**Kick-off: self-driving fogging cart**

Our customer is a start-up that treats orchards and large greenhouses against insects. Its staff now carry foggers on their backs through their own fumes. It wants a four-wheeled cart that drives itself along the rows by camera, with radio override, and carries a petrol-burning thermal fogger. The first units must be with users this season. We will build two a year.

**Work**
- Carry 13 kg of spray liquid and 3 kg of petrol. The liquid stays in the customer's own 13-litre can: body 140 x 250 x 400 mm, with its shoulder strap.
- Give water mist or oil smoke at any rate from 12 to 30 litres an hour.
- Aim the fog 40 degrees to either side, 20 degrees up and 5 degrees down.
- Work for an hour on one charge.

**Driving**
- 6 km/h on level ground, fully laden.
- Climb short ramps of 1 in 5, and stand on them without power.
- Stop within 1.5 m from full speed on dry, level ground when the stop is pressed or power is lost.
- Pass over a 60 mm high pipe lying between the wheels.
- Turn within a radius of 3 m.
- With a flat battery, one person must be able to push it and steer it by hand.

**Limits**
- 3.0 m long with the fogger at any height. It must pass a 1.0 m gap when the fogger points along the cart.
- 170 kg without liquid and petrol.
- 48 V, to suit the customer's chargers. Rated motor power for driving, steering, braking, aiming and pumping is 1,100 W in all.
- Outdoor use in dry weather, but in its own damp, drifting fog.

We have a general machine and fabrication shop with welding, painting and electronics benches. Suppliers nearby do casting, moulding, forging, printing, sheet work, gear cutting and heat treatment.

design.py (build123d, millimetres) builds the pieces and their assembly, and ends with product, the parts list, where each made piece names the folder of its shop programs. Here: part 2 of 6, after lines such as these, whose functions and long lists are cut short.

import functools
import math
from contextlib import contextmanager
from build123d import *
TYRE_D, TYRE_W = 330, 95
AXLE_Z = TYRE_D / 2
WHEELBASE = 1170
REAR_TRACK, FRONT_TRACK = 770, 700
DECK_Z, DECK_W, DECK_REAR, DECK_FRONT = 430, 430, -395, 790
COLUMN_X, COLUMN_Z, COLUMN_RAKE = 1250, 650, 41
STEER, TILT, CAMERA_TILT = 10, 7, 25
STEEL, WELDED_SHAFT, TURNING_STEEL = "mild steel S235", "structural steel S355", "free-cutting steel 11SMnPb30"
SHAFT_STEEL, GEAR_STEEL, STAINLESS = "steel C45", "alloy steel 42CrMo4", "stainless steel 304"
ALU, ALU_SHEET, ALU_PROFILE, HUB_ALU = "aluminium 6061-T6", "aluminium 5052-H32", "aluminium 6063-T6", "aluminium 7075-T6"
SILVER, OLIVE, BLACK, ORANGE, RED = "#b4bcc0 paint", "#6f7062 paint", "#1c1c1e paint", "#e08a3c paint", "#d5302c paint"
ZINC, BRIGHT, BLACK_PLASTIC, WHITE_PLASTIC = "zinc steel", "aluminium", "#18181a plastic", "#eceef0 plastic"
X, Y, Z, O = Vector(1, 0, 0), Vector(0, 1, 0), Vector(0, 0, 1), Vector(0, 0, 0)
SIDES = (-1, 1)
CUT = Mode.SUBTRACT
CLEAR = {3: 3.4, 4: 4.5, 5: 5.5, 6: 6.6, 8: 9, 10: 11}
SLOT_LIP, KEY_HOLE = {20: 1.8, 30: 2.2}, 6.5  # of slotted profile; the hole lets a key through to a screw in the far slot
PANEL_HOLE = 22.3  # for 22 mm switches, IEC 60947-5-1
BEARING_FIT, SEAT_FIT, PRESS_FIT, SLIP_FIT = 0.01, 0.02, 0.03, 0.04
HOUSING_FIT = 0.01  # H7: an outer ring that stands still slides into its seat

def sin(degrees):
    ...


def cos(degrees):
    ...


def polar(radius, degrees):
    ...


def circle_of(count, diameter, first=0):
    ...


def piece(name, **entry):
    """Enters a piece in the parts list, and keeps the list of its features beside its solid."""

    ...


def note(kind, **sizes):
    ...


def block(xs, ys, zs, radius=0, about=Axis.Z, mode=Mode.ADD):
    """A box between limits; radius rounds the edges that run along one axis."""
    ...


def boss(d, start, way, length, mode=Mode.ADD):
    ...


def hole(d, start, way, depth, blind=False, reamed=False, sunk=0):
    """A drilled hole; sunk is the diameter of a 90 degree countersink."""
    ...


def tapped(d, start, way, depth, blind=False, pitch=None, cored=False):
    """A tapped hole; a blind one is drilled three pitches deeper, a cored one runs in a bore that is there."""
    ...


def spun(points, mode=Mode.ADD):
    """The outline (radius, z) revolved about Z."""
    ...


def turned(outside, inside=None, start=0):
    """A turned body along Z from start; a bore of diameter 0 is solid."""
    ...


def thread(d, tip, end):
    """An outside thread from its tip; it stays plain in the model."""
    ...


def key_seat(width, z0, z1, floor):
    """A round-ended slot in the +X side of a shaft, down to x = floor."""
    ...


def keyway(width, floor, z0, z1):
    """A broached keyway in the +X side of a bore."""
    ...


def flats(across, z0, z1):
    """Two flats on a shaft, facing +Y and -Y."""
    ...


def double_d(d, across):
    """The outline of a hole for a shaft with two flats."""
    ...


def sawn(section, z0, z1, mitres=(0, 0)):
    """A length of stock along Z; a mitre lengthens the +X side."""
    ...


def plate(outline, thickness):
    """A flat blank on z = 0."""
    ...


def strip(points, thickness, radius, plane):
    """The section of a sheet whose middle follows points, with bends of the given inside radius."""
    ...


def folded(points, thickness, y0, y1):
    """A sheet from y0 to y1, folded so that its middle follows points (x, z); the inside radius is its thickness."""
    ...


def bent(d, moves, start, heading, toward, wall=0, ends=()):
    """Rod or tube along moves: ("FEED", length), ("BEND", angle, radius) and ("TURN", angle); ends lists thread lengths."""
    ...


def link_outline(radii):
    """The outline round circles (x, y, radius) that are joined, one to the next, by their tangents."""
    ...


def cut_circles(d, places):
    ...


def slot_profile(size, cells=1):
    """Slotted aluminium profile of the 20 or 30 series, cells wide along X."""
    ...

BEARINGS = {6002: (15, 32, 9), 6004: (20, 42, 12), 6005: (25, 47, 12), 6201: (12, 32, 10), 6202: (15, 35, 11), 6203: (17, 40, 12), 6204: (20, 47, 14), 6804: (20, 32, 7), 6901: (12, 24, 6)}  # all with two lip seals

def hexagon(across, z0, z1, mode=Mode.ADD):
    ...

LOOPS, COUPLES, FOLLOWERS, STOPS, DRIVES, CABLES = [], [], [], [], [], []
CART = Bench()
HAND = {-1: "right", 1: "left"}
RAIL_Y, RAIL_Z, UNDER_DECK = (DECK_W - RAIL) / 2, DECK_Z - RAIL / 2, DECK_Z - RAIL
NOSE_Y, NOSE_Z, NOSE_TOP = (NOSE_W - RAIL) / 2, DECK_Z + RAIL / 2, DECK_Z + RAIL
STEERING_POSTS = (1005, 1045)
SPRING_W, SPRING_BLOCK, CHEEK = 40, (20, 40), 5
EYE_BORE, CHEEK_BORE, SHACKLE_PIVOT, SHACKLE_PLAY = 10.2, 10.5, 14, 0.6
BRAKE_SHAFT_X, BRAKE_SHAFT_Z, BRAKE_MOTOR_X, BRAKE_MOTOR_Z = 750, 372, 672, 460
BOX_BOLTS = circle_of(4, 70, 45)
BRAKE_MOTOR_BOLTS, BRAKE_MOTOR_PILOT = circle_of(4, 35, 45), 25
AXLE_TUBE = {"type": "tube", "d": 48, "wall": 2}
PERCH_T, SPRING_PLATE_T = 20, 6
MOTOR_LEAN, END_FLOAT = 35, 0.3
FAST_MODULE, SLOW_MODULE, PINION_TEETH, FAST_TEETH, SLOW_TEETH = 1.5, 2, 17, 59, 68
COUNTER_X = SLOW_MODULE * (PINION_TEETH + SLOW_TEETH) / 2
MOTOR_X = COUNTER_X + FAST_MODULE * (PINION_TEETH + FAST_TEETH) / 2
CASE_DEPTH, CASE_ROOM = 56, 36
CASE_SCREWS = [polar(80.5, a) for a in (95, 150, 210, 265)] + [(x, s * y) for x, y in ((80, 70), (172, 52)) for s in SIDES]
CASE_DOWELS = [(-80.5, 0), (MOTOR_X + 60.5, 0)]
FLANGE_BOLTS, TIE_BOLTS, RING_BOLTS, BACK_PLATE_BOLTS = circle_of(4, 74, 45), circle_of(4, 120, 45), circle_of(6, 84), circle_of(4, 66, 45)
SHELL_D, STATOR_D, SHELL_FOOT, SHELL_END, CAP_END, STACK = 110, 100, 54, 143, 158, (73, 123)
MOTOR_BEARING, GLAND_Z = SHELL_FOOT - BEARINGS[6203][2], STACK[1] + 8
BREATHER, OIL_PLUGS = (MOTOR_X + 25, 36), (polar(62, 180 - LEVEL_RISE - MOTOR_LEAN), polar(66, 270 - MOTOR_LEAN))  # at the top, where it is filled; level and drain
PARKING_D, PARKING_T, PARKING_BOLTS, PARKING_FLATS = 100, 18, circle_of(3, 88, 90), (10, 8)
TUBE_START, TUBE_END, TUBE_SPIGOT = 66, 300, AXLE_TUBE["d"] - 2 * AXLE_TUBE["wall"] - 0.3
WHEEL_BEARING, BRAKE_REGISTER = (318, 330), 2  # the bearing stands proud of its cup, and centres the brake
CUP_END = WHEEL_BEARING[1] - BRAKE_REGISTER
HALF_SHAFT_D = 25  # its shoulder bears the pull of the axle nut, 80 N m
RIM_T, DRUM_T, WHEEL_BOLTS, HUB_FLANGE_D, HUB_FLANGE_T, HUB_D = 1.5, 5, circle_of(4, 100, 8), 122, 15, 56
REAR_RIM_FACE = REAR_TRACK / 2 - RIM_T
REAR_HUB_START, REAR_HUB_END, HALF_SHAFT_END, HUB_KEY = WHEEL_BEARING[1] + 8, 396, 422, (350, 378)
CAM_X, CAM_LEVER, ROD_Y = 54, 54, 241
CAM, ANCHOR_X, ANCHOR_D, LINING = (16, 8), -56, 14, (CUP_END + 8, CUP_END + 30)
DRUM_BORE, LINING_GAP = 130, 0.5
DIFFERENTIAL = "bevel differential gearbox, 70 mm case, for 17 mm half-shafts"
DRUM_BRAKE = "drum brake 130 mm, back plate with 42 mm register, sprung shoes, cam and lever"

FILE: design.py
@piece("Differential side gear", bought=DIFFERENTIAL, material="steel", finish="steel", grams=120)
def make_differential_side_gear():
    with BuildPart() as gear:
        spun([(0, 10), (16, 10), (24, 15), (20, 21.9), (12, 21.9), (12, 29.5), (0, 29.5)])
        extrude(double_d(17.1, 13.1), 30, dir=Z, mode=CUT)
    return gear.part


def parallel_key(width, length):
    """DIN 6885 A; it stands on z = 0 and runs along X."""
    with BuildPart() as key:
        with BuildSketch():
            SlotOverall(length, width)
        extrude(amount=width)
    return key.part


@piece("Short key", bought="parallel key DIN 6885 A 6 x 6 x 16", material="steel", finish="steel", grams=4)
def make_short_key():
    return parallel_key(6, 16)


@piece("Long key", bought="parallel key DIN 6885 A 6 x 6 x 28", material="steel", finish="steel", grams=8)
def make_long_key():
    return parallel_key(6, HUB_KEY[1] - HUB_KEY[0])


@piece("Axle flange", material=STEEL, finish=BLACK)
def make_axle_flange():
    with BuildPart() as flange:
        turned([(42 - SLIP_FIT, CASE_DEPTH), (94, TUBE_START), (TUBE_SPIGOT, TUBE_START + 14)], [(32, 56), (25, TUBE_START + 14)], 49)
        for x, y in FLANGE_BOLTS:
            hole(CLEAR[8], (x, y, TUBE_START), -Z, TUBE_START - CASE_DEPTH)
    return flange.part


@piece("Axle tube", material=STEEL, finish=BLACK)
def make_axle_tube():
    with BuildPart() as tube:
        sawn(AXLE_TUBE, TUBE_START, TUBE_END)
    return tube.part


@piece("Bearing cup", material=STEEL, finish=BLACK)
def make_bearing_cup():
    with BuildPart() as cup:
        turned([(TUBE_SPIGOT, TUBE_END), (54, CUP_END - 12), (82, CUP_END)], [(32, WHEEL_BEARING[0]), (42 + HOUSING_FIT, CUP_END)], TUBE_END - 14)
        for x, y in BACK_PLATE_BOLTS:
            tapped(8, (x, y, CUP_END), -Z, 12)
    return cup.part


def lip_seal(width):
    """For a 20 mm shaft in a 32 mm bore; the oil is at z < 0."""
    with BuildPart() as seal:
        spun([(10, 1), (11.5, 1), (12, width - 2), (14.5, width - 2), (14.5, 0), (16, 0), (16, width), (10.5, width), (10, 3)])
    return seal.part


@piece("Shaft seal", bought="lip seal 20 x 32 x 7", material="rubber NBR", finish="black rubber", grams=6)
def make_shaft_seal():
    return lip_seal(7)


@piece("Motor seal", bought="lip seal 20 x 32 x 5", material="rubber NBR", finish="black rubber", grams=4)
def make_motor_seal():
    return lip_seal(5)


@piece("Half shaft", material=SHAFT_STEEL, finish="steel")
def make_half_shaft():
    with BuildPart() as shaft:
        turned([(17, 48.5), (20, TUBE_START + 18), (HALF_SHAFT_D, WHEEL_BEARING[0]), (20 + BEARING_FIT, WHEEL_BEARING[1]), (20 - SLIP_FIT, REAR_HUB_END - 3), (16, HALF_SHAFT_END)], start=10)
        thread(16, HALF_SHAFT_END, REAR_HUB_END + 1)
        flats(13, 10, 31)
        key_seat(6 - SEAT_FIT, *HUB_KEY, 6.5)
    return shaft.part


@piece("Rear hub", material=HUB_ALU, finish="black anodised aluminium")
def make_rear_hub():
    face = REAR_RIM_FACE - DRUM_T
    with BuildPart() as hub:
        turned([(40, face - HUB_FLANGE_T), (HUB_FLANGE_D, face), (HUB_D - 0.2, REAR_HUB_END)], [(20, REAR_HUB_END)], REAR_HUB_START)
        keyway(6, 12.8, REAR_HUB_START, REAR_HUB_END)
        for x, y in WHEEL_BOLTS:
            tapped(10, (x, y, face), -Z, HUB_FLANGE_T)
    return hub.part


@piece("Hub collar", material=TURNING_STEEL, finish="steel")
def make_hub_collar():
    with BuildPart() as collar:
        turned([(26, REAR_HUB_START)], [(20.2, REAR_HUB_START)], WHEEL_BEARING[1])
    return collar.part


@piece("Brake drum", material="cast iron", finish="cast iron")
def make_brake_drum():
    with BuildPart() as drum:
        band, neck = LINING[1] + 2, HUB_FLANGE_D + 2
        turned([(DRUM_BORE + 10, band + 3), (DRUM_BORE + 10, band + 10, neck + 8), (neck + 8, REAR_RIM_FACE)], [(DRUM_BORE, band), (DRUM_BORE, band + 7, neck), (neck, REAR_RIM_FACE - DRUM_T), (HUB_D, REAR_RIM_FACE)], CUP_END + 6)
        for x, y in WHEEL_BOLTS:
            hole(CLEAR[10], (x, y, REAR_RIM_FACE), -Z, DRUM_T)
    return drum.part


@piece("Brake back plate", bought=DRUM_BRAKE, material="steel", finish="blackened steel", grams=560)
def make_brake_back_plate():
    with BuildPart() as brake:
        boss(ANCHOR_D + 3, (ANCHOR_X, 0, CUP_END), Z, LINING[0] - CUP_END - 0.2)  # the shoes lie between the anchor's collar and its head
        boss(ANCHOR_D, (ANCHOR_X, 0, CUP_END), Z, LINING[1] - CUP_END + 1)
        boss(ANCHOR_D + 3, (ANCHOR_X, 0, LINING[1] + 0.2), Z, 1)
        spun([(17, CUP_END), (73, CUP_END), (73, CUP_END + 4), (17, CUP_END + 4)])
        boss(BEARINGS[6004][1] + 0.1, (0, 0, CUP_END), Z, BRAKE_REGISTER + 0.1, CUT)
        boss(20, (CAM_X, 0, ROD_Y + 13.2), Z, CUP_END - ROD_Y - 13)
        boss(12.1, (CAM_X, 0, ROD_Y), Z, CUP_END + 6 - ROD_Y, CUT)
        for x, y in BACK_PLATE_BOLTS:
            boss(CLEAR[8], (x, y, CUP_END), Z, 4, CUT)
    return brake.part


@piece("Brake shoe", bought=DRUM_BRAKE, material="aluminium", finish="#77736a paint", grams=110)
def make_brake_shoe():
    """It lies on +Y. Its heel rocks on the anchor and its toe rests on the cam, which brings it to the drum in 7 degrees."""
    outer = DRUM_BORE / 2 - LINING_GAP
    with BuildPart() as shoe:
        with BuildSketch():
            Circle(outer)
            Circle(outer - 12, mode=CUT)
            with Locations((CAM_X - 1, 0)):
                Rectangle(CAM[0] + 4, 24)
            split(bisect_by=Plane.ZX.offset(CAM[1] / 2 + 0.02))
            cut_circles(ANCHOR_D + 0.05, [(ANCHOR_X, 0)])
        extrude(amount=(LINING[1] - LINING[0]) / 2, both=True)
    return shoe.part


def brake_cam(up):
    with BuildPart() as cam:
        with BuildSketch(Plane.XY.offset(ROD_Y + 7)):
            add(link_outline([(CAM_X, 0, 12), (CAM_X, up * CAM_LEVER, 9)]))
        extrude(amount=6)
        boss(6.1, (CAM_X, up * CAM_LEVER, ROD_Y + 7), Z, 6, CUT)
        boss(12, (CAM_X, 0, ROD_Y + 13), Z, CUP_END - ROD_Y - 8)
        boss(18, (CAM_X, 0, CUP_END + 4.2), Z, 3)
        block((CAM_X - CAM[0] / 2, CAM_X + CAM[0] / 2), (-CAM[1] / 2, CAM[1] / 2), (CUP_END + 7, LINING[1]))
    return cam.part


@piece("Right brake cam", bought=DRUM_BRAKE, material="steel", finish=ZINC, grams=150)
def make_right_brake_cam():
    return brake_cam(1)


@piece("Left brake cam", bought=DRUM_BRAKE, material="steel", finish=ZINC, grams=150)
def make_left_brake_cam():
    return brake_cam(-1)


GEAR_CASE = CART.at((0, 0, AXLE_Z), Y, (-cos(MOTOR_LEAN), 0, sin(MOTOR_LEAN)))
MOTOR = GEAR_CASE.at((MOTOR_X, 0, 0), -Z)


def build_rear_axle():
    rotor, counter, carrier = MOTOR.of("drive rotor"), GEAR_CASE.of("countershaft").at((COUNTER_X, 0, 0), Z, -X), GEAR_CASE.of("differential")
    case = GEAR_CASE.put("Gear case", z=-Z)
    for x, y in CASE_DOWELS:
        GEAR_CASE.put("Dowel 6x20", (x, y, -10), press=[case])
    MOTOR.put("Motor seal", (0, 0, CASE_ROOM), way=-Z, travel=10, press=[case])
    front, _ = MOTOR.bearing(6203, (0, 0, MOTOR_BEARING), Z, rotor.body)
    pinion = rotor.put("Motor shaft", x=-X, way=-Z, travel=CAP_END + 15, press=[front])
    magnets = rotor.put("Motor rotor", travel=100, press=[pinion])
    MOTOR.bearing(6201, (0, 0, SHELL_END), Z, rotor.body, pinion, travel=30)
    with MOTOR.group("stator", Z, 120):
        shell = MOTOR.put("Motor shell")
        stator = MOTOR.put("Motor stator", travel=85, glue=[shell])  # retaining compound
    MOTOR.put("Motor cap")
    MOTOR.put("Cable gland", (0, -SHELL_D / 2, GLAND_Z), -Y, travel=10)
    MOTOR.screws("Cap screw M5x110", [(x, y, CAP_END) for x, y in TIE_BOLTS])
    MOTOR.put("Parking brake", (0, 0, CAP_END), travel=20)
    rotor.put("Parking brake disc", (0, 0, CAP_END), along_with=True)
    MOTOR.screws("Cap screw M4x20", [(x, y, CAP_END + PARKING_T - 5) for x, y in PARKING_BOLTS])
    with GEAR_CASE.group("countershaft", Z, 60):
        shaft = counter.put("Countershaft")
        counter.put("Short key", (6.5, 0, -26), X, Z, travel=10, press=[shaft])
        wheel = counter.put("Counter gear", way=-Z, press=[shaft])
        GEAR_CASE.bearing(6202, (COUNTER_X, 0, -47), -Z, counter.body, shaft)
    with GEAR_CASE.group("differential", Z, 95):
        housing = carrier.put("Differential case", x=Vector(polar(1, 180 / SLOW_TEETH)))
        turned_carrier = carrier.at(x=Vector(polar(1, 180 / SLOW_TEETH)))
        turned_carrier.put("Differential planets", z=X, x=Y, along_with=True)
        ends = {s: CART.of(f"rear {HAND[s]} wheel").at((0, 0, AXLE_Z), Y * s, X) for s in SIDES}
        side_gears = {s: ends[s].put("Differential side gear", along_with=True) for s in SIDES}
        ring = turned_carrier.put("Ring gear")
        turned_carrier.screws("Cap screw M6x20", [(x, y, 6) for x, y in RING_BOLTS], -Z)
        GEAR_CASE.bearing(6005, (0, 0, -48), -Z, carrier.body, housing)
        GEAR_CASE.bearing(6005, (0, 0, CASE_ROOM), Z, carrier.body, housing)
    GEAR_CASE.bearing(6202, (COUNTER_X, 0, CASE_ROOM), Z, counter.body, shaft)
    GEAR_CASE.put("Gear case cover", travel=60)
    GEAR_CASE.screws("Cap screw M6x70", [(x, y, CASE_DEPTH) for x, y in CASE_SCREWS])
    GEAR_CASE.put("Breather", (*BREATHER, CASE_DEPTH), travel=12)
    for x, y in OIL_PLUGS:
        GEAR_CASE.put("Sealing ring", (x, y, CASE_DEPTH), travel=10)
        GEAR_CASE.screws("Hex bolt M10x20", [(x, y, CASE_DEPTH + 1.5)])
    carrier.hinge("drive", "chassis")
    counter.hinge("countershaft", "chassis")
    rotor.hinge("drive rotor", "chassis", (0, 0, 47), -Z)
    COUPLES.append({"follows": "countershaft", "drive": "drive", "ratio": -SLOW_TEETH / PINION_TEETH, "between": [shaft, ring]})
    COUPLES.append({"follows": "drive rotor", "drive": "countershaft", "ratio": -FAST_TEETH / PINION_TEETH, "between": [pinion, wheel]})
    DRIVES.append({"joint": "drive", "by": [stator, magnets], "rated": 66, "peak": 150, "speed": 648, "brake": True})
    for s, end in ends.items():
        fixed, inner = end.of("chassis"), GEAR_CASE.at(z=Z * s)
        with fixed.group(f"{HAND[s]} axle tube", Z, 20):
            tube = fixed.put("Axle tube")
            flange = inner.put("Axle flange", way=-Z, weld=[tube])
            fixed.put("Bearing cup", weld=[tube])
            CART.put("Rear perch", (0, s * RAIL_Y + PERCH_T / 2, AXLE_Z), -Y, X, way=Z, weld=[tube])
            fixed.put("Shaft seal", (0, 0, 49), way=-Z, travel=10, press=[flange])
        inner.screws("Hex bolt M8x20", [(x, y, TUBE_START) for x, y in FLANGE_BOLTS])
        with end.group(f"{HAND[s]} half shaft", Z, CUP_END):
            half_shaft = end.put("Half shaft")
            fixed.bearing(6004, (0, 0, WHEEL_BEARING[0]), Z, end.body, half_shaft, travel=110)
        fixed.put("Brake back plate", travel=170)
        cam = end.of(f"{HAND[s]} brake cam")
        lobe = cam.put(f"{HAND[s].title()} brake cam", along_with=True)
        cam.hinge(cam.body, "chassis", (CAM_X, 0, CUP_END - 30))
        for name, up in (("lower", -1), ("upper", 1)):
            shoe = end.of(f"{HAND[s]} {name} shoe").at((0, 0, sum(LINING) / 2), Z * -s * up)
            FOLLOWERS.append({"joint": shoe.body, "between": [shoe.put("Brake shoe", along_with=True), lobe], "toward": -1})
            shoe.hinge(shoe.body, "chassis", (ANCHOR_X, 0, 0), range=[-0.5, 3])
        fixed.screws("Cap screw M8x16", [(x, y, CUP_END + 4) for x, y in BACK_PLATE_BOLTS])
        end.put("Hub collar", travel=95)
        end.put("Long key", (6.5, 0, sum(HUB_KEY) / 2), X, Z, travel=10, press=[half_shaft])
        end.put("Rear hub", travel=95)
        end.put("Washer M16", (0, 0, REAR_HUB_END), travel=30)
        end.put("Lock nut M16", (0, 0, REAR_HUB_END + 3), travel=30)
        end.put("Brake drum", travel=90)
        end.hinge(end.body, "chassis", (0, 0, sum(WHEEL_BEARING) / 2), Z * s)
        COUPLES.append({"follows": end.body, "drive": "drive", "ratio": 1, "between": [side_gears[s], housing], "unit": True})


# ---------------------------------------------------------------- Front axle

KINGPIN_Y, KINGPIN_D, KINGPIN_BLOCK, KINGPIN_HEIGHT = 265, 16, (50, 30), 76
KNUCKLE_GAP, KNUCKLE_T, WEB = 80, 8, (37, 47)
TRACK_ARM, ACKERMANN, DRAG_ARM = 135, 14, 110
LOCK, LOCK_STOP_T = 36, 10  # of the wheel inside the bend
FRONT_RIM_FACE = FRONT_TRACK / 2 - KINGPIN_Y - RIM_T
FRONT_HUB = (53, 105)
ARM_TOP = KNUCKLE_GAP / 2 + KNUCKLE_T
KINGPIN_SHOULDER = -ARM_TOP - END_FLOAT


@piece("Front beam", material=STEEL, finish=BLACK)
def make_front_beam():
    with BuildPart() as tube:
        sawn(AXLE_TUBE, KINGPIN_BLOCK[1] / 2 - KINGPIN_Y, KINGPIN_Y - KINGPIN_BLOCK[1] / 2)
        hole(4, (AXLE_TUBE["d"] / 2, 0, 0), -X, 4)  # vent
    return tube.part


@piece("Kingpin block", material=STEEL, finish=BLACK)
def make_kingpin_block():
    with BuildPart() as part:
        sawn({"type": "rect", "w": KINGPIN_BLOCK[0], "h": KINGPIN_BLOCK[1]}, -KINGPIN_HEIGHT / 2, KINGPIN_HEIGHT / 2)
        hole(20, (0, 0, KINGPIN_HEIGHT / 2), -Z, KINGPIN_HEIGHT, reamed=True)
    return part.part


@piece("Lock stop", material=STEEL, finish=BLACK)
def make_lock_stop():
    """A horn behind the kingpin; the edge of the knuckle's web meets it at full lock."""
    back, half = -KINGPIN_BLOCK[0] / 2, KINGPIN_BLOCK[1] / 2
    nose = [Vector(p).rotate(Axis.Z, LOCK) for p in ((back, WEB[0] - 5), (back, WEB[1]), (back - 15, WEB[1]))]
    with BuildPart() as part:
        with BuildSketch() as outline:
            Polygon((back, -half), (back, half - 3), *[(p.X, p.Y) for p in nose], (back - 15, -half), align=None)
        plate(outline, LOCK_STOP_T)
    return part.part


@piece("Kingpin bush", material="phosphor bronze", finish="bronze")
def make_kingpin_bush():
    with BuildPart() as bush:
        collar = (KNUCKLE_GAP - KINGPIN_HEIGHT) / 2 - END_FLOAT
        turned([(20 + 2 * PRESS_FIT, 0), (30, collar)], [(KINGPIN_D + 2 * PRESS_FIT, collar)], -20)  # pressing closes the bore to size
    return bush.part


@piece("Kingpin", material=SHAFT_STEEL, finish="steel")
def make_kingpin():
    """Its nut seats on the shoulder, and so can't pinch the knuckle."""
    with BuildPart() as pin:
        turned([(12, KINGPIN_SHOULDER), (KINGPIN_D - 0.06, ARM_TOP), (24, ARM_TOP + 8)], start=-ARM_TOP - 20)
        thread(12, -ARM_TOP - 20, KINGPIN_SHOULDER - 2.3)
        flats(19, ARM_TOP, ARM_TOP + 8)
    return pin.part


def knuckle_plate(eye=None):
    with BuildPart() as part:
        with BuildSketch() as outline:
            Circle(25)
            Rectangle(50, WEB[1] + 5, align=(Align.CENTER, Align.MIN))
            if eye:
                add(link_outline([(0, 0, 20), (*eye, 14)]))
                cut_circles(EYE_BORE, [eye])
        plate(outline, KNUCKLE_T)
        hole(KINGPIN_D, (0, 0, KNUCKLE_T), -Z, KNUCKLE_T, reamed=True)
    return part.part


@piece("Knuckle top", material=STEEL, finish=BLACK)
def make_knuckle_top():
    return knuckle_plate()


@piece("Drag arm", material=STEEL, finish=BLACK)
def make_drag_arm():
    return knuckle_plate((DRAG_ARM, 0))


@piece("Track arm", material=STEEL, finish=BLACK)
def make_track_arm():
    return knuckle_plate((-TRACK_ARM, -ACKERMANN))


@piece("Knuckle web", material=STEEL, finish=BLACK)
def make_knuckle_web():
    with BuildPart() as part:
        with BuildSketch() as outline:
            Rectangle(50, KNUCKLE_GAP)
            Circle(11.1, mode=CUT)
        plate(outline, WEB[1] - WEB[0])
    return part.part


@piece("Stub axle", material=WELDED_SHAFT, finish="steel")
def make_stub_axle():
    with BuildPart() as stub:
        turned([(22, WEB[1]), (28, FRONT_HUB[0]), (20 - 0.01, FRONT_HUB[1] - 2), (16, FRONT_HUB[1] + 25)], start=WEB[0] + 2)
        thread(16, FRONT_HUB[1] + 25, FRONT_HUB[1] + 2)
    return stub.part


@piece("Front hub", material=HUB_ALU, finish="black anodised aluminium")
def make_front_hub():
    a, b = FRONT_HUB
    with BuildPart() as hub:
        turned([(62, FRONT_RIM_FACE - HUB_FLANGE_T), (HUB_FLANGE_D, FRONT_RIM_FACE), (HUB_D - 0.2, b)], [(47 - SEAT_FIT, a + 14), (40, b - 14), (47 - SEAT_FIT, b)], a)
        for x, y in WHEEL_BOLTS:
            tapped(10, (x, y, FRONT_RIM_FACE), -Z, HUB_FLANGE_T)
    return hub.part


@piece("Hub spacer", material=TURNING_STEEL, finish="steel")
def make_hub_spacer():
    with BuildPart() as spacer:
        turned([(27, FRONT_HUB[1] - 14)], [(20.2, FRONT_HUB[1] - 14)], FRONT_HUB[0] + 14)
    return spacer.part


def left_steer_angle(right_angle):
    """The angle to which the tie rod turns the left knuckle."""
    arm, right = math.hypot(TRACK_ARM, ACKERMANN), Vector(-TRACK_ARM, ACKERMANN).rotate(Axis.Z, right_angle) - Y * 2 * KINGPIN_Y
    spread = math.acos((arm**2 + right.length**2 - (2 * (KINGPIN_Y - ACKERMANN)) ** 2) / (2 * arm * right.length))
    return math.degrees(math.atan2(right.Y, right.X) - spread - math.atan2(-ACKERMANN, -TRACK_ARM))


KNUCKLES = {s: CART.of(f"{HAND[s]} knuckle").at((WHEELBASE, s * KINGPIN_Y, AXLE_Z), Z, Vector(polar(1, angle))) for s, angle in ((-1, STEER), (1, left_steer_angle(STEER)))}
LOCKS = {-1: -LOCK, 1: -left_steer_angle(-LOCK)}  # of the right knuckle, in a bend to either side
FRONT_WHEELS = {s: KNUCKLES[s].of(f"front {HAND[s]} wheel").at(O, Y * s, Vector(cos(35), 0, sin(35))) for s in SIDES}


def build_front_axle():
    beam = CART.put("Front beam", (WHEELBASE, 0, AXLE_Z), Y, -Z)
    blocks = {s: CART.put("Kingpin block", (WHEELBASE, s * KINGPIN_Y, AXLE_Z), way=Y * s, weld=[beam]) for s in SIDES}
    horns = {s: CART.put("Lock stop", (WHEELBASE, s * KINGPIN_Y, AXLE_Z - s * LOCK_STOP_T / 2), Z * s, way=-X, weld=[blocks[s]]) for s in SIDES}
    for s in SIDES:
        CART.put("Front perch", (WHEELBASE, s * NOSE_Y + PERCH_T / 2, AXLE_Z), -Y, X, way=Z, weld=[beam])
    for s, knuckle in KNUCKLES.items():
        wheel, spindle = FRONT_WHEELS[s], knuckle.at(O, Y * s)
        for face in SIDES:
            CART.put("Kingpin bush", (WHEELBASE, s * KINGPIN_Y, AXLE_Z + face * KINGPIN_HEIGHT / 2), Z * face, travel=25, press=[blocks[s]])
        with spindle.group(knuckle.body, Z, 70):
            web = spindle.put("Knuckle web", (0, 0, WEB[0]))
            stub = spindle.put("Stub axle", weld=[web])
            for name, face in (("Track arm", -1), ("Drag arm" if s < 0 else "Knuckle top", 1)):
                knuckle.put(name, (0, 0, face * (ARM_TOP - KNUCKLE_T / 2) - s * KNUCKLE_T / 2), Z * s, way=Z * face, weld=[web])
        STOPS.append({"joint": "steering", "at": (LOCKS[s] - STEER) * BOX_RATIO, "between": [web, horns[s]]})
        knuckle.put("Kingpin", travel=120)
        knuckle.put("Washer M12", (0, 0, KINGPIN_SHOULDER), -Z, travel=25)
        knuckle.put("Lock nut M12", (0, 0, KINGPIN_SHOULDER - 2.5), -Z, travel=25)
        with wheel.group(f"{HAND[s]} front hub", Z, 80):
            hub = wheel.put("Front hub")
            wheel.bearing(6204, (0, 0, FRONT_HUB[0]), -Z, knuckle.body, housing=hub)
            spindle.put("Hub spacer")
            wheel.bearing(6204, (0, 0, FRONT_HUB[1] - 14), Z, knuckle.body, housing=hub)
        spindle.put("Washer M16", (0, 0, FRONT_HUB[1]), travel=30)
        spindle.put("Lock nut M16", (0, 0, FRONT_HUB[1] + 3), travel=30)
        knuckle.hinge(f"{HAND[s]} kingpin", "chassis")
        wheel.hinge(wheel.body, knuckle.body, (0, 0, sum(FRONT_HUB) / 2), Z * s)


# ---------------------------------------------------------------- Wheels: two spun halves, welded all round into a drop-centre rim

BEAD_R, BEAD_W, RIM_D = 82.5, 64, 194  # a 6.5 inch rim
WELL, WELL_HALF = 10, 8  # takes the beads while the tyre is levered on
SEAT_LINE = BEAD_R - RIM_T / 2
RIM_LINE = [(HUB_D / 2, RIM_T / 2), (SEAT_LINE - WELL, RIM_T / 2), (SEAT_LINE - WELL, WELL_HALF), (SEAT_LINE, WELL_HALF + WELL), (SEAT_LINE, (BEAD_W + RIM_T) / 2), (92.5, (BEAD_W + RIM_T) / 2), (RIM_D / 2 - 1, 41)]
TREAD_BARS, TREAD_GROOVES, TREAD_DEPTH = 48, (8, 24), 4
VALVE_SIDE = Vector(polar(1, 50))
VALVE_WAY = (Z - VALVE_SIDE).normalized()
VALVE_AT = VALVE_SIDE * (SEAT_LINE - WELL / 2) + Z * (WELL_HALF + WELL / 2) - VALVE_WAY * RIM_T / 2  # in the flank of the well

def rim_half(valve):
    with BuildPart() as rim:
        revolve(strip(RIM_LINE, RIM_T, 2 * RIM_T, Plane.XZ), Axis.Z)
        note("spun", points=RIM_LINE, thickness=RIM_T, radius=2 * RIM_T)
        for x, y in WHEEL_BOLTS:
            hole(CLEAR[10], (x, y, RIM_T), -Z, RIM_T)
        if valve:
            hole(8, VALVE_AT - VALVE_WAY * 0.5, VALVE_WAY, RIM_T + 1)
    return rim.part


@piece("Inner rim", material="steel DC01", finish=RED)
def make_inner_rim():
    return rim_half(False)


@piece("Outer rim", material="steel DC01", finish=RED)
def make_outer_rim():
    return rim_half(True)


@piece("Tyre valve", bought="rubber-covered valve stem of the inner tube", material="rubber", finish="black rubber", grams=4)
def make_tyre_valve():
    with BuildPart() as valve:
        turned([(8.6, 6), (6, 16)], start=0.2)
    return valve.part


@piece("Tyre", bought="block-tread tyre 330 x 95 with inner tube", material="rubber NR", finish="#2c2e30 rubber", grams=1700)
def make_tyre():
    r, w, bead = TYRE_D / 2, TYRE_W / 2, BEAD_W / 2
    with BuildPart() as tyre:
        with BuildSketch(Plane.XZ):
            with BuildLine():
                for s in SIDES:
                    Polyline((BEAD_R + 7, 0), (BEAD_R + 7, s * 15), (BEAD_R, s * (WELL_HALF + WELL)), (BEAD_R, s * (bead - 3)), (BEAD_R + 3, s * bead), (94, s * bead))
                    ThreePointArc((94, s * bead), (128, s * w), (r - 14, s * (w - 5)))
                    ThreePointArc((r - 14, s * (w - 5)), (r - 3.5, s * (w - 14)), (r, s * 20))
                Line((r, -20), (r, 20))
            make_face()
            with Locations((124, 0)):
                RectangleRounded(62, 74, 28, mode=CUT)  # air
            with Locations(*[(r, s * z) for z in TREAD_GROOVES for s in SIDES]):
                Rectangle(2 * TREAD_DEPTH, 3, mode=CUT)
        revolve(axis=Axis.Z)
        with BuildSketch(Plane.XZ, mode=Mode.PRIVATE) as groove:
            Polygon(*[(x, s * z) for s, order in ((1, 1), (-1, -1)) for x, z in [(r + 1, w + 1), (r - 24, w + 1), (r - 17, w - 7), (r - TREAD_DEPTH + 0.5, 27)][::order]], align=None)
        with PolarLocations(0, TREAD_BARS, 180 / TREAD_BARS):
            add(Solid.extrude(groove.sketch.face().moved(Pos(0, -1.5, 0)), Y * 3), mode=CUT)
    return tyre.part


def fit_wheels():
    """Returns each wheel's joint with its tyre."""
    tyres = []
    for s in SIDES:
        rear = CART.of(f"rear {HAND[s]} wheel").at((0, s * REAR_TRACK / 2, AXLE_Z), Y * s)
        for wheel, bolt in ((rear, "Hex bolt M10x25"), (FRONT_WHEELS[s].at((0, 0, FRONT_RIM_FACE + RIM_T)), "Hex bolt M10x20")):
            with wheel.group(wheel.body, Z, 90):
                inner = wheel.put("Inner rim", z=-Z, x=Vector(polar(1, 16)))
                outer = wheel.put("Outer rim", weld=[inner])
                wheel.put("Tyre valve", VALVE_AT, VALVE_WAY, way=-VALVE_WAY, travel=18, press=[outer])
                tyre = wheel.put("Tyre", travel=TYRE_W, press=[inner, outer])
            wheel.screws(bolt, [(x, y, RIM_T) for x, y in WHEEL_BOLTS])
            tyres.append([wheel.body, tyre])
    return tyres


# ---------------------------------------------------------------- Rods with ball ends

ROD_ENDS = {6: (20, 14, 30), 10: (28, 20, 43)}  # head, width over the ball's collars, centre to the shank's end


def rod_end(d):
    """The housing; its shank runs along +X."""
    head, width, reach = ROD_ENDS[d]
    with BuildPart() as end:
        boss(head, (0, 0, -width / 4), Z, width / 2)
        boss(1.7 * d, (head / 2 - 1, 0, 0), X, reach - head / 2 + 1)
        boss(1.5 * d + 0.05, (0, 0, -width / 2), Z, width, CUT)
        tapped(d, (reach, 0, 0), -X, reach - head / 2 - 3)
    return end.part


def rod_ball(d):
    head, width, _ = ROD_ENDS[d]
    with BuildPart() as ball:
        turned([(1.75 * d, -width / 4 - 0.1), (1.5 * d, width / 4 + 0.1), (1.75 * d, width / 2)], [(d + 0.02, width / 2)], -width / 2)
    return ball.part


@piece("Large rod end", bought="rod end M10, female thread, with collars", material="steel", finish=ZINC, grams=60)
def make_large_rod_end():
    return rod_end(10)


@piece("Large rod ball", bought="rod end M10, female thread, with collars", material="steel", finish="steel", grams=16)
def make_large_rod_ball():
    return rod_ball(10)


@piece("Small rod end", bought="rod end M6, female thread, with collars", material="steel", finish=ZINC, grams=20)
def make_small_rod_end():
    return rod_end(6)


@piece("Small rod ball", bought="rod end M6, female thread, with collars", material="steel", finish="steel", grams=5)
def make_small_rod_ball():
    return rod_ball(6)


def threaded_rod(d, centres):
    """A rod along X for two rod ends at the given centres."""
    stop = ROD_ENDS[d][2] - 2 * d
    with BuildPart() as rod:
        bent(d, [("FEED", round(centres - 2 * stop))], (-round(centres - 2 * stop) / 2, 0, 0), X, Y, ends=(3.5 * d, 3.5 * d))
    return rod.part


def fit_rod(name, body, d, ends, axis, way):
    """Builds a rod between two (body, point) ends; it hangs on the first and closes a loop at the second."""
    (first, a), (second, b) = ends
    size, along = "Large" if d == 10 else "Small", (b - a).normalized()
    rod = CART.of(body)
    with rod.group(body, way, 20):
        rod.put(name, (a + b) / 2, axis, along)
        for (holder, p), inward in zip(ends, (along, -along)):
            rod.put(f"Nut M{d}", p + inward * ROD_ENDS[d][2], inward, way=-inward, travel=3.5 * d)
            rod.put(f"{size} rod end", p, axis, inward, way=-inward, travel=2 * d + 2)
            CART.of(holder).put(f"{size} rod ball", p, axis, along_with=True)
    rod.hinge(body, first, a, axis)
    rod.loop(second, b, axis)


# ---------------------------------------------------------------- Brake linkage

BRAKE_LEVER, BRAKE_ARM, BRAKE_CRANK, LEVER_T = (-12, -78), (-75, 0), (20, 13), 6
CRANK_BORE, CRANK_KEY = 12, 4
SHAFT_STUB = 80
LEVER_Y, THICK_WASHER = ROD_Y - ROD_ENDS[6][1] / 2, 3
BRAKE_MOTOR = "planetary gear motor 42 mm, 12 V 25 W, 4 N m at 40 rpm, 12 mm keyed shaft, with travel limits"
BRAKE_ROD_ENDS = Vector(BRAKE_SHAFT_X + BRAKE_LEVER[0], 0, BRAKE_SHAFT_Z + BRAKE_LEVER[1]), Vector(CAM_X, 0, AXLE_Z + CAM_LEVER)
BRAKE_LINK_ENDS = Vector(BRAKE_MOTOR_X + BRAKE_CRANK[0], -ROD_Y, BRAKE_MOTOR_Z + BRAKE_CRANK[1]), Vector(BRAKE_SHAFT_X + BRAKE_ARM[0], -ROD_Y, BRAKE_SHAFT_Z)


@piece("Brake bush", material="acetal (POM)", finish=WHITE_PLASTIC)
def make_brake_bush():
    collar = LEVER_Y - LEVER_T - DECK_W / 2 - CHEEK - 0.3
    with BuildPart() as bush:
        turned([(20.08, 0), (26, collar)], [(15.2, collar)], -8)
    return bush.part


@piece("Brake shaft", material=STEEL, finish=ZINC)
def make_brake_shaft():
    end = LEVER_Y - 0.5
    with BuildPart() as shaft:
        sawn({"type": "round", "d": 15}, -end, end)
        for s in SIDES:
            flats(11, *sorted((s * (LEVER_Y - LEVER_T), s * end)))
            tapped(6, (0, 0, s * end), Z * -s, 14, blind=True)
    return shaft.part


def brake_lever(eyes):
    with BuildPart() as lever:
        with BuildSketch() as outline:
            for eye in eyes:
                add(link_outline([(0, 0, 15), (*eye, 10)]))
            add(double_d(15.2, 11.2), mode=CUT)
            cut_circles(6.2, eyes)
        plate(outline, LEVER_T)
    return lever.part


@piece("Brake lever", material=STEEL, finish=ZINC)
def make_brake_lever():
    return brake_lever([BRAKE_LEVER])


@piece("Brake bell crank", material=STEEL, finish=ZINC)
def make_brake_bell_crank():
    return brake_lever([BRAKE_LEVER, BRAKE_ARM])


@piece("Brake rod", material=STEEL, finish=ZINC)
def make_brake_rod():
    return threaded_rod(6, (BRAKE_ROD_ENDS[0] - BRAKE_ROD_ENDS[1]).length)


@piece("Brake link", material=STEEL, finish=ZINC)
def make_brake_link():
    return threaded_rod(6, (BRAKE_LINK_ENDS[0] - BRAKE_LINK_ENDS[1]).length)


@piece("Brake motor", bought=BRAKE_MOTOR, material="steel", finish="#3a4658 paint", grams=560)
def make_brake_motor():
    with BuildPart() as motor:
        turned([(38, -48), (42, 0), (BRAKE_MOTOR_PILOT, 2)], [(0, -12), (CRANK_BORE + 0.1, 2)], -115)
        for x, y in BRAKE_MOTOR_BOLTS:
            tapped(4, (x, y, 0), -Z, 8)
    return motor.part


@piece("Brake motor shaft", bought=BRAKE_MOTOR, material="steel", finish="steel", grams=27)
def make_brake_motor_shaft():
    with BuildPart() as shaft:
        turned([(CRANK_BORE - SEAT_FIT, 19)], start=-11.5)
        block((3.5, 7.5), (0.02 - CRANK_KEY / 2, CRANK_KEY / 2 - 0.02), (6, 18), 1.9, Axis.X)  # its key, DIN 6885 A 4 x 4 x 12
    return shaft.part


@piece("Brake crank", material=ALU, finish="#e8e8e4 paint")
def make_brake_crank():
    face = LEVER_Y - DECK_W / 2
    with BuildPart() as crank:
        turned([(62, face)], [(CRANK_BORE, face)], face - 13)
        keyway(CRANK_KEY, 7.8, face - 13, face)
        tapped(6, (*BRAKE_CRANK, face), -Z, 13)
        hole(5.5, (-31, 0, face - 6.5), X, 12, blind=True)
        tapped(5, (-19, 0, face - 6.5), X, 14)  # its screw only keeps the crank on the shaft
    return crank.part


@piece("Brake shaft stub", material=ALU, finish=BRIGHT)
def make_brake_shaft_stub():
    """Holds the bell crank on the shaft."""
    with BuildPart() as stub:
        sawn({"type": "round", "d": 20}, 0, SHAFT_STUB)
        for z, way in ((0, Z), (SHAFT_STUB, -Z)):
            hole(CLEAR[6], (0, 0, z), way, SHAFT_STUB / 2)
    return stub.part


def fit_brake_linkage(hangers):
    """The service brake. The shoes bite after 18 degrees of the crank; the rest of its range follows 1.5 mm of wear."""
    shaft, drive = CART.of("brake shaft"), CART.at((BRAKE_MOTOR_X, -DECK_W / 2, BRAKE_MOTOR_Z), -Y)
    crank = drive.of("brake crank")
    for s in SIDES:
        CART.put("Brake bush", (BRAKE_SHAFT_X, s * (DECK_W / 2 + CHEEK), BRAKE_SHAFT_Z), Y * s, travel=12, press=[hangers[s]])
    shaft.put("Brake shaft", (BRAKE_SHAFT_X, 0, BRAKE_SHAFT_Z), -Y, X, travel=2 * LEVER_Y)
    for s, name in zip(SIDES, ("Brake bell crank", "Brake lever")):
        shaft.put(name, (BRAKE_SHAFT_X, s * (LEVER_Y - LEVER_T / 2) + LEVER_T / 2, BRAKE_SHAFT_Z), -Y, X, way=Y * s, travel=10)
    shaft.put("Thick washer", (BRAKE_SHAFT_X, LEVER_Y, BRAKE_SHAFT_Z), Y, travel=10)
    shaft.screws("Button screw M6x14", [(BRAKE_SHAFT_X, LEVER_Y + THICK_WASHER, BRAKE_SHAFT_Z)], Y)
    shaft.put("Brake shaft stub", (BRAKE_SHAFT_X, -LEVER_Y, BRAKE_SHAFT_Z), -Y, travel=10)
    shaft.screws("Cap screw M6x90", [(BRAKE_SHAFT_X, -LEVER_Y - SHAFT_STUB, BRAKE_SHAFT_Z)], -Y)
    case = drive.put("Brake motor", way=-Z, travel=25)
    output = crank.put("Brake motor shaft", along_with=True)
    drive.screws("Button screw M4x10", [(x, y, 3) for x, y in BRAKE_MOTOR_BOLTS])
    crank.put("Brake crank", travel=20)
    crank.put("Set screw M5x12", (-12 - CRANK_BORE / 2, 0, LEVER_Y - DECK_W / 2 - 6.5), -X, travel=30)
    crank.hinge("brake", "chassis", axis=-Z, range=[0, 75])
    shaft.hinge("brake shaft", "chassis", (BRAKE_SHAFT_X, -DECK_W / 2, BRAKE_SHAFT_Z), Y)
    DRIVES.append({"joint": "brake", "by": [case, output], "rated": 4, "peak": 6.5, "speed": 240})
    collar = ROD_ENDS[6][1] / 2
    fit_rod("Brake link", "brake link", 6, list(zip((crank.body, shaft.body), BRAKE_LINK_ENDS)), -Y, -Y)
    CART.of(crank.body).screws("Cap screw M6x20", [BRAKE_LINK_ENDS[0] - Y * collar], -Y)
    shaft.screws("Cap screw M6x30", [BRAKE_LINK_ENDS[1] - Y * collar], -Y, grip=2 * collar + LEVER_T, nut_path=[Y * 12, Z * -25, Y * -60])
    for s in SIDES:
        ends = [(body, p + Y * s * ROD_Y) for body, p in zip((shaft.body, f"{HAND[s]} brake cam"), BRAKE_ROD_ENDS)]
        fit_rod("Brake rod", f"{HAND[s]} brake rod", 6, ends, Y * s, X)
        for (body, p), face in zip(ends, (Y * s, Y * -s)):
            CART.of(body).screws("Cap screw M6x30", [p + face * collar], face, grip=2 * collar + LEVER_T)


@piece("Thick washer", bought="thick washer DIN 7349, 6.4 x 17 x 3", material="steel", finish=ZINC, grams=4.6)
def make_thick_washer():
    with BuildPart() as washer:
        spun([(3.2, 0), (8.5, 0), (8.5, THICK_WASHER), (3.2, THICK_WASHER)])
    return washer.part


# ---------------------------------------------------------------- Steering posts and column; z runs up the column from the double joint

TALL_POST_TOP, SHORT_POST_TOP, UPPER_BAR_Z, LOWER_BAR_Z, POST = 835, 722, 790, 695, 40
POST_TUBE = {"type": "box", "w": POST, "h": POST, "wall": 2, "r": 3}
POST_BAR_TUBE = {**POST_TUBE, "wall": 3, "r": 4}  # carries the column
POST_FOOT_T, FOOT_SCREW_Y, FOOT_T, WEB_T = 12, 32, 5, 6
COLUMN_TUBE = {"type": "tube", "d": 40, "wall": 2}
JOINT_OFFSET, YOKE_HUB, YOKE_PIN, CROSS_PIN = 18, (17, 40), 31, 6
ASSIST = (62, 122)  # the power-steering case
ASSIST_BOLTS, WORM_OFFSET, WORM_RATIO, BOX_RATIO = circle_of(3, 66), 44, 16, 12
COLUMN_TOP, SENSOR_ARM, BELT_Z, PULLEY_D, FLANK_HOLES = 425, 190, 448, 36, (50, 120)
WHEEL_HUB, WHEEL_Z, WHEEL_D, WHEEL_GRIP = (492, 527), 575, 370, 28
SPOKES = (20, 110, 290)
BOX_TOP, BOX_BOTTOM = UNDER_DECK - CHEEK, 305
DROP_ARM_TOP = AXLE_Z + ARM_TOP
DROP_HUB, DROP_HUB_D, BOX_SHAFT = (DROP_ARM_TOP - 14, DROP_ARM_TOP + 24), 40, 25
BOX_KEYWAY = 8.07  # 8 D10, the free fit of DIN 6885: the hub still slides over the key after welding
POWER_STEERING = "power-steering worm gearbox 16:1 with 12 V 200 W motor"
STEERING_BOX = "planetary steering gearbox 12:1, 200 N m"
DOUBLE_JOINT = "double universal joint 32 mm, 15 mm bores"
STEERING_WHEEL = "three-spoke steering wheel 370 mm"
COLUMN = CART.at((COLUMN_X, 0, COLUMN_Z), (-cos(COLUMN_RAKE), 0, sin(COLUMN_RAKE)), (sin(COLUMN_RAKE), 0, cos(COLUMN_RAKE)))


def post(size, length, ends=(), cross=()):
    """A length of slotted profile, tapped at the ends listed, with cross holes along Y."""
    screw, thread_length, cross_hole = (5, 18, CLEAR[5]) if size == 20 else (8, 24, KEY_HOLE)
    with BuildPart() as part:
        sawn(slot_profile(size), 0, length)
        for end in ends:
            tapped(screw, (0, 0, end * length), Z * (1 - 2 * end), thread_length, cored=True)
        for z in cross:
            hole(cross_hole, (0, size / 2, z), -Y, size)
    return part.part


@piece("Tall post", material=ALU_PROFILE, finish=BRIGHT)
def make_tall_post():
    with BuildPart() as tube:
        sawn(POST_TUBE, NOSE_TOP + POST_FOOT_T, TALL_POST_TOP)
    return tube.part


@piece("Short post", material=ALU_PROFILE, finish=BRIGHT)
def make_short_post():
    with BuildPart() as tube:
        sawn(POST_TUBE, NOSE_TOP + POST_FOOT_T, SHORT_POST_TOP)
    return tube.part


@piece("Post bar", material=ALU_PROFILE, finish=BRIGHT)
def make_post_bar():
    with BuildPart() as tube:
        sawn(POST_BAR_TUBE, POST / 2 - NOSE_Y, NOSE_Y - POST / 2)
        for s in SIDES:
            hole(CLEAR[6], (POST / 2, 0, s * FOOT_SCREW_Y), -X, POST_BAR_TUBE["wall"])
            hole(12, (-POST / 2, 0, s * FOOT_SCREW_Y), X, POST_BAR_TUBE["wall"])  # lets the screw's head in
    return tube.part


@piece("Post foot", material=ALU, finish=BRIGHT)
def make_post_foot():
    with BuildPart() as foot:
        sawn({"type": "rect", "w": POST_FOOT_T, "h": POST}, STEERING_POSTS[0] - POST / 2, STEERING_POSTS[1] + POST / 2)
        for z in STEERING_POSTS:
            tapped(8, (-POST_FOOT_T / 2, 0, z), X, POST_FOOT_T)
    return foot.part


STOP_AT, STOP_PLATE_T = (STEERING_POSTS[0], NOSE_Y + 52), 3  # clear of everything, at the height of a hand


@piece("Stop plate", material=ALU_SHEET, finish=BRIGHT)
def make_stop_plate():
    """Caps the left tall post, and carries the stop button."""
    with BuildPart() as part:
        with BuildSketch() as outline:
            with Locations((0, NOSE_Y + 28)):
                RectangleRounded(POST, POST + 56, 3)
            cut_circles(PANEL_HOLE, [(0, STOP_AT[1])])
        plate(outline, STOP_PLATE_T)
    return part.part


def slot_nut(screw, width, thickness):
    """Its bearing face lies on z = 0."""
    with BuildPart() as nut:
        block((-9, 9), (-width / 2, width / 2), (-thickness, 0))
        tapped(screw, O, -Z, thickness)
    return nut.part


@piece("Large slot nut", bought="slot nut M6 for 8 mm slots", material="steel", finish=ZINC, grams=6)
def make_large_slot_nut():
    return slot_nut(6, 11.5, 4.4)


@piece("Small slot nut", bought="slot nut M4 for 6 mm slots", material="steel", finish=ZINC, grams=2)
def make_small_slot_nut():
    return slot_nut(4, 7.4, 2.7)


def slot_nuts(bench, size, faces, out, along, travel):
    """Slides nuts into a slot from the end at along; faces are points on the profile's face."""
    for p in sorted(map(Vector, faces), key=along.dot):
        bench.put("Small slot nut" if size == 20 else "Large slot nut", p - out * SLOT_LIP[size], out, along, way=along, travel=travel)


def corner_bracket(leg, width, wall, screw, reach):
    with BuildPart() as bracket:
        with BuildSketch(Plane.XZ):
            Polygon((0, 0), (leg, 0), (leg, wall + 1), (wall + 1, leg), (0, leg), align=None)
        extrude(amount=width / 2, both=True)
        block((wall, leg), (2.5 - width / 2, width / 2 - 2.5), (wall, leg), mode=CUT)
        boss(CLEAR[screw], (reach, 0, 0), Z, wall, CUT)
        boss(CLEAR[screw], (0, 0, reach), X, wall, CUT)
    return bracket.part


@piece("Column foot", material=STEEL, finish=BLACK)
def make_column_foot():
    with BuildPart() as part:
        with BuildSketch() as outline:
            RectangleRounded(2 * FOOT_SCREW_Y + 24, POST, 5)
            cut_circles(CLEAR[6], [(s * FOOT_SCREW_Y, 0) for s in SIDES])
        plate(outline, FOOT_T)
    return part.part


@piece("Column web", material=STEEL, finish=BLACK)
def make_column_web():
    upper, lower = (x + POST / 2 + FOOT_T - COLUMN_X for x in STEERING_POSTS)

    def under_tube(x):
        return x, -x * sin(COLUMN_RAKE) / cos(COLUMN_RAKE) - COLUMN_TUBE["d"] / 2 / cos(COLUMN_RAKE)

    high, low = UPPER_BAR_Z - COLUMN_Z, LOWER_BAR_Z - COLUMN_Z
    with BuildPart() as part:
        with BuildSketch() as outline:
            Polygon(under_tube(upper), (upper, high - 16), (lower, low + 45), (lower, low - 16), (lower + 20, low - 16), under_tube(lower + 45), align=None)
        plate(outline, WEB_T)
    return part.part


@piece("Column tube", material=STEEL, finish=BLACK)
def make_column_tube():
    with BuildPart() as tube:
        sawn(COLUMN_TUBE, ASSIST[1] + 6, COLUMN_TOP - 25)
    return tube.part


@piece("Column flange", material=STEEL, finish=BLACK)
def make_column_flange():
    with BuildPart() as part:
        with BuildSketch() as outline:
            Circle(43)
            Circle(15.1, mode=CUT)
            cut_circles(CLEAR[6], ASSIST_BOLTS)
        plate(outline, 6)
    return part.part


ARM_BOLTS = circle_of(3, 44, 60)


@piece("Column head", material=STEEL, finish=BLACK)
def make_column_head():
    with BuildPart() as head:
        turned([(35.7, COLUMN_TOP - 25), (54, COLUMN_TOP)], [(26, COLUMN_TOP - 9), (32 + HOUSING_FIT, COLUMN_TOP)], COLUMN_TOP - 37)
        for x, y in ARM_BOLTS:
            tapped(4, (x, y, COLUMN_TOP), -Z, 9, blind=True)
    return head.part


ASSIST_KEY = (ASSIST[0] + 16, ASSIST[0] + 44)
SHOULDER_GAP = 1  # over the worm wheel's hub: the bearing in the head alone locates the shaft


@piece("Column shaft", material=SHAFT_STEEL, finish="blackened steel")
def make_column_shaft():
    with BuildPart() as shaft:
        turned([(15 - SLIP_FIT, ASSIST[0] - 2), (18 - SLIP_FIT, ASSIST[1] + 4 + SHOULDER_GAP), (20, COLUMN_TOP - 9), (15 + BEARING_FIT, COLUMN_TOP), (15 - SLIP_FIT, WHEEL_HUB[1])], start=JOINT_OFFSET + YOKE_HUB[0] + 4)
        key_seat(6 - SEAT_FIT, *ASSIST_KEY, 5.5)
        hole(CROSS_PIN, (0, 7.5, JOINT_OFFSET + YOKE_PIN), -Y, 15, reamed=True)
        hole(CROSS_PIN, (7.5, 0, WHEEL_HUB[0] + 12), -X, 15, reamed=True)
    return shaft.part


@piece("Assist case", bought=POWER_STEERING, material="aluminium", finish="#a39c88 paint", grams=900)
def make_assist_case():
    a, b = ASSIST
    middle = (a + b) / 2
    with BuildPart() as case:
        spun([(0, a), (24, a), (44, a + 12), (48, a + 18), (48, b - 6), (44, b), (15, b), (15, b + 3), (0, b + 3)])
        boss(36, (-WORM_OFFSET, -42, middle), Y, 90)
        boss(76, (-WORM_OFFSET, 48, middle), Y, 10)
        boss(26.1, (0, 0, a), Z, b - a + 3, CUT)
        boss(76, (0, 0, middle - 10), Z, 20, CUT)
        boss(12.1, (-WORM_OFFSET, -36, middle), Y, 94, CUT)
        boss(20, (-WORM_OFFSET, -22, middle), Y, 44, CUT)
        for x, y in ASSIST_BOLTS:
            tapped(6, (x, y, b), -Z, 14)
    return case.part


@piece("Assist wheel", bought=POWER_STEERING, material="steel", finish="bronze", grams=450)
def make_assist_wheel():
    middle = sum(ASSIST) / 2
    with BuildPart() as wheel:
        turned([(26, middle - 9.9), (70.6, middle + 9.9), (26, ASSIST[1] + 4)], [(18, ASSIST[1] + 4)], ASSIST[0])
        keyway(6, 11.8, ASSIST[0], ASSIST[1] + 4)
    return wheel.part


@piece("Assist motor", bought=POWER_STEERING, material="steel", finish=BLACK, grams=1200)
def make_assist_motor():
    with BuildPart() as motor:
        spun([(25, 58), (38, 58), (38, 150), (30, 160), (12, 160), (12, 166), (0, 166), (0, 158), (6.05, 158), (6.05, 146), (25, 146)])
    return motor.part


@piece("Assist rotor", bought=POWER_STEERING, material="steel", finish="copper", grams=750)
def make_assist_rotor():
    with BuildPart() as rotor:
        turned([(12, -20), (17, 20), (12, 66), (49, 138), (12, 157.8)], start=-35.8)
    return rotor.part


@piece("Sensor arm", material=ALU_SHEET, finish=BRIGHT)
def make_sensor_arm():
    """A channel along Y, open downward."""
    with BuildPart() as arm:
        folded([(-34, -24), (-34, 1.5), (34, 1.5), (34, -24)], 3, -40, SENSOR_ARM + 28)
        boss(26, O, Z, 3, CUT)
        for y, x in ARM_BOLTS:
            boss(CLEAR[4], (x, -y, 0), Z, 3, CUT)
        for y in FLANK_HOLES:
            boss(CLEAR[8], (-36, y, -14), X, 72, CUT)
        with BuildSketch():
            with Locations((0, SENSOR_ARM)):
                SlotCenterToCenter(3, 9.7, rotation=90)  # tensions the belt
        extrude(amount=3, mode=CUT)
    return arm.part


POTENTIOMETER = "ten-turn potentiometer 10k, 6.35 mm shaft, with its nut"


@piece("Steering sensor", bought=POTENTIOMETER, material="PA6", finish="#27479a plastic", grams=20, threads=[{"male": True, "d": 9.5, "pitch": 0.8, "from": [0, 0, 0], "to": [0, 0, 8]}])
def make_steering_sensor():
    with BuildPart() as sensor:
        turned([(22, 0), (9.5, 8)], [(0, -6), (6.4, 8)], -19)
    return sensor.part


@piece("Sensor shaft", bought=POTENTIOMETER, material="steel", finish="steel", grams=6)
def make_sensor_shaft():
    with BuildPart() as shaft:
        turned([(6.35, BELT_Z - COLUMN_TOP + 6)], start=-5.8)
    return shaft.part


@piece("Sensor nut", bought="panel nut 3/8-32", material="brass", finish="nickel", grams=2)
def make_sensor_nut():
    with BuildPart() as nut:
        hexagon(14, 0, 2.5)
        tapped(9.5, O, Z, 2.5, pitch=0.8)
    return nut.part


def pulley(bore):
    with BuildPart() as part:
        turned([(bore + 13, -5), (PULLEY_D + 5, -3.5), (PULLEY_D, 3.5), (PULLEY_D + 5, 5)], [(bore, 5)], -13)
        tapped(4, (bore / 2 + 6.5, 0, -9), -X, 7.5)
    return part.part


@piece("Column pulley", bought="toothed pulley GT2, 57 teeth, 15 mm bore", material="aluminium", finish=BLACK, grams=28)
def make_column_pulley():
    return pulley(15)


@piece("Sensor pulley", bought="toothed pulley GT2, 57 teeth, 6.35 mm bore", material="aluminium", finish=BRIGHT, grams=30)
def make_sensor_pulley():
    return pulley(6.4)


@piece("Sensor belt", bought="toothed belt GT2 x 6, 494 long", material="rubber", finish="black rubber", grams=5)
def make_sensor_belt():
    with BuildPart() as belt:
        with BuildSketch():
            SlotCenterToCenter(SENSOR_ARM, PULLEY_D + 3)
            SlotCenterToCenter(SENSOR_ARM, PULLEY_D, mode=CUT)
        extrude(amount=3, both=True)
    return belt.part


def wheel_ring(radius, tube, start=0, angle=360):
    with BuildSketch(Plane((0, 0, WHEEL_Z), x_dir=Vector(polar(1, start)), z_dir=Vector(polar(1, start - 90)))) as section:
        with Locations((radius, 0)):
            Circle(tube / 2)
    return Solid.revolve(section.sketch.face(), angle, Axis.Z)


@piece("Wheel rim", bought=STEERING_WHEEL, material="steel", finish="#15191a plastic", grams=750)
def make_wheel_rim():
    with BuildPart() as rim:
        with Locations((0, 0, WHEEL_Z)):
            Torus((WHEEL_D - WHEEL_GRIP) / 2, WHEEL_GRIP / 2)
    return rim.part


@piece("Wheel spokes", bought=STEERING_WHEEL, material="aluminium", finish="#aab6c4 plastic", grams=800)
def make_wheel_spokes():
    reach = (WHEEL_D - WHEEL_GRIP) / 2
    with BuildPart() as spokes:
        with BuildSketch(Plane.XZ):
            with BuildLine():
                Polyline((80, WHEEL_Z - 2), (0, WHEEL_Z - 2), (0, WHEEL_HUB[0]), (20, WHEEL_HUB[0]), (20, WHEEL_HUB[0] + 22))
                Spline((20, WHEEL_HUB[0] + 22), (62, WHEEL_Z - 48), (88, WHEEL_Z - 20), (80, WHEEL_Z - 2))
            make_face()
        revolve(axis=Axis.Z)
        for angle in SPOKES:
            sections = []
            for r, width, depth, z in ((55, 92, 28, -22), (115, 62, 20, -13), (reach - 4, 66, 16, -1)):
                with BuildSketch(Plane((*polar(r, angle), WHEEL_Z + z), x_dir=Vector(polar(1, angle + 90)), z_dir=Vector(polar(1, angle))), mode=Mode.PRIVATE) as section:
                    RectangleRounded(width, depth, 6)
                sections.append(section.sketch.face())
            loft(sections)
            add(wheel_ring(reach, WHEEL_GRIP + 5, angle - 17, 34))
        with Locations((0, 0, WHEEL_Z)):
            Torus(reach, WHEEL_GRIP / 2, mode=CUT)
        boss(15, (0, 0, WHEEL_HUB[0]), Z, WHEEL_HUB[1] - WHEEL_HUB[0], CUT)
        boss(CROSS_PIN, (-20, 0, WHEEL_HUB[0] + 12), X, 40, CUT)
    return spokes.part


@piece("Horn pad", bought=STEERING_WHEEL, material="PP", finish="#252a38 plastic", grams=150)
def make_horn_pad():
    with BuildPart() as pad:
        with BuildSketch(Plane.XZ):
            with BuildLine():
                Polyline((0, WHEEL_Z + 22), (0, WHEEL_Z - 2), (72, WHEEL_Z - 2))
                Spline((72, WHEEL_Z - 2), (60, WHEEL_Z + 14), (0, WHEEL_Z + 22), tangents=((0, 1), (-1, 0)))
            make_face()
        revolve(axis=Axis.Z)
    return pad.part


def ears(z0, z1):
    """The two ears of a yoke, with eyes on X at z0 and z1."""
    for s in SIDES:
        with BuildSketch(Plane((s * 11, 0, (z0 + z1) / 2), x_dir=Z, z_dir=X * s)) as outline:
            SlotCenterToCenter(z1 - z0, 15)
        extrude(outline.sketch, 5)


@piece("Joint yoke", bought=DOUBLE_JOINT, material="steel", finish="blackened steel", grams=120)
def make_joint_yoke():
    with BuildPart() as yoke:
        ears(0, YOKE_HUB[0])
        boss(32, (0, 0, YOKE_HUB[0]), Z, YOKE_HUB[1] - YOKE_HUB[0])
        boss(15, (0, 0, YOKE_HUB[0] + 3), Z, 30, CUT)
        boss(8.05, (-16, 0, 0), X, 32, CUT)
        boss(CROSS_PIN, (-17, 0, YOKE_PIN), X, 34, CUT)
    return yoke.part


@piece("Joint cross", bought=DOUBLE_JOINT, material="steel", finish="steel", grams=25)
def make_joint_cross():
    with BuildPart() as cross:
        for way in (X, Y):
            boss(8, way * -16, way, 32)
            boss(11 if way is X else 10.8, way * -10.9, way, 21.8)
    return cross.part


JOINT_SPAN = 2 * JOINT_OFFSET * cos((90 - COLUMN_RAKE) / 2)


@piece("Joint middle", bought=DOUBLE_JOINT, material="steel", finish="blackened steel", grams=75)
def make_joint_middle():
    with BuildPart() as middle:
        ears(0, JOINT_SPAN)
        block((-11, 11), (-7.5, 7.5), (JOINT_SPAN / 2 - 3, JOINT_SPAN / 2 + 3))
        for z in (0, JOINT_SPAN):
            boss(8.05, (-16, 0, z), X, 32, CUT)
    return middle.part


LOWER_SHAFT = (BOX_TOP - 12, COLUMN_Z - JOINT_OFFSET - YOKE_HUB[0] - 4)
LOWER_SHAFT_D, LOWER_SHOULDER = 20, COLUMN_Z - JOINT_OFFSET - YOKE_HUB[1]
LOWER_TUBE, LOWER_COLLAR, LOWER_SEAT = {"type": "tube", "d": 34, "wall": 2}, 3, (30.5, 24)
LOWER_TUBE_TOP = LOWER_SHOULDER - LOWER_COLLAR - END_FLOAT


@piece("Lower tube", material=STEEL, finish=BLACK)
def make_lower_tube():
    with BuildPart() as tube:
        turned([(LOWER_TUBE["d"], LOWER_TUBE_TOP)], [(LOWER_TUBE["d"] - 2 * LOWER_TUBE["wall"], LOWER_TUBE_TOP - LOWER_SEAT[1]), (LOWER_SEAT[0], LOWER_TUBE_TOP)], UNDER_DECK + CHEEK)
    return tube.part


@piece("Lower tube foot", material=STEEL, finish=BLACK)
def make_lower_tube_foot():
    with BuildPart() as part:
        with BuildSketch() as outline:
            RectangleRounded(70, 70, 10)
            Circle(LOWER_TUBE["d"] / 2 - LOWER_TUBE["wall"], mode=CUT)
            cut_circles(CLEAR[8], BOX_BOLTS)
        plate(outline, CHEEK)
    return part.part


@piece("Lower bush", material="acetal (POM)", finish=BLACK_PLASTIC)
def make_lower_bush():
    """Takes the double joint's side load, right under its yoke."""
    with BuildPart() as bush:
        turned([(LOWER_SEAT[0] + 0.08, 0), (LOWER_TUBE["d"], LOWER_COLLAR)], [(LOWER_SHAFT_D + 0.2, LOWER_COLLAR)], 2 - LOWER_SEAT[1])
    return bush.part


@piece("Lower shaft", material=SHAFT_STEEL, finish="blackened steel")
def make_lower_shaft():
    with BuildPart() as shaft:
        turned([(15 - SLIP_FIT, BOX_TOP + 16), (LOWER_SHAFT_D, LOWER_SHOULDER), (15 - SLIP_FIT, LOWER_SHAFT[1])], start=LOWER_SHAFT[0])
        flats(11, LOWER_SHAFT[0], BOX_TOP + 14)
        hole(CROSS_PIN, (7.5, 0, COLUMN_Z - JOINT_OFFSET - YOKE_PIN), -X, 15, reamed=True)
    return shaft.part


@piece("Steering box", bought=STEERING_BOX, material="aluminium", finish="#2a3033 paint", grams=1500)
def make_steering_box():
    with BuildPart() as box:
        turned([(40, BOX_BOTTOM - 20), (40, BOX_BOTTOM, 70), (86, BOX_TOP), (40, BOX_TOP + 4)], [(30.1, BOX_BOTTOM + 10), (58, BOX_TOP - 24), (26.1, BOX_TOP + 4)], DROP_HUB[1] + 2)
        for x, y in BOX_BOLTS:
            tapped(8, (x, y, BOX_TOP), -Z, 18)
    return box.part
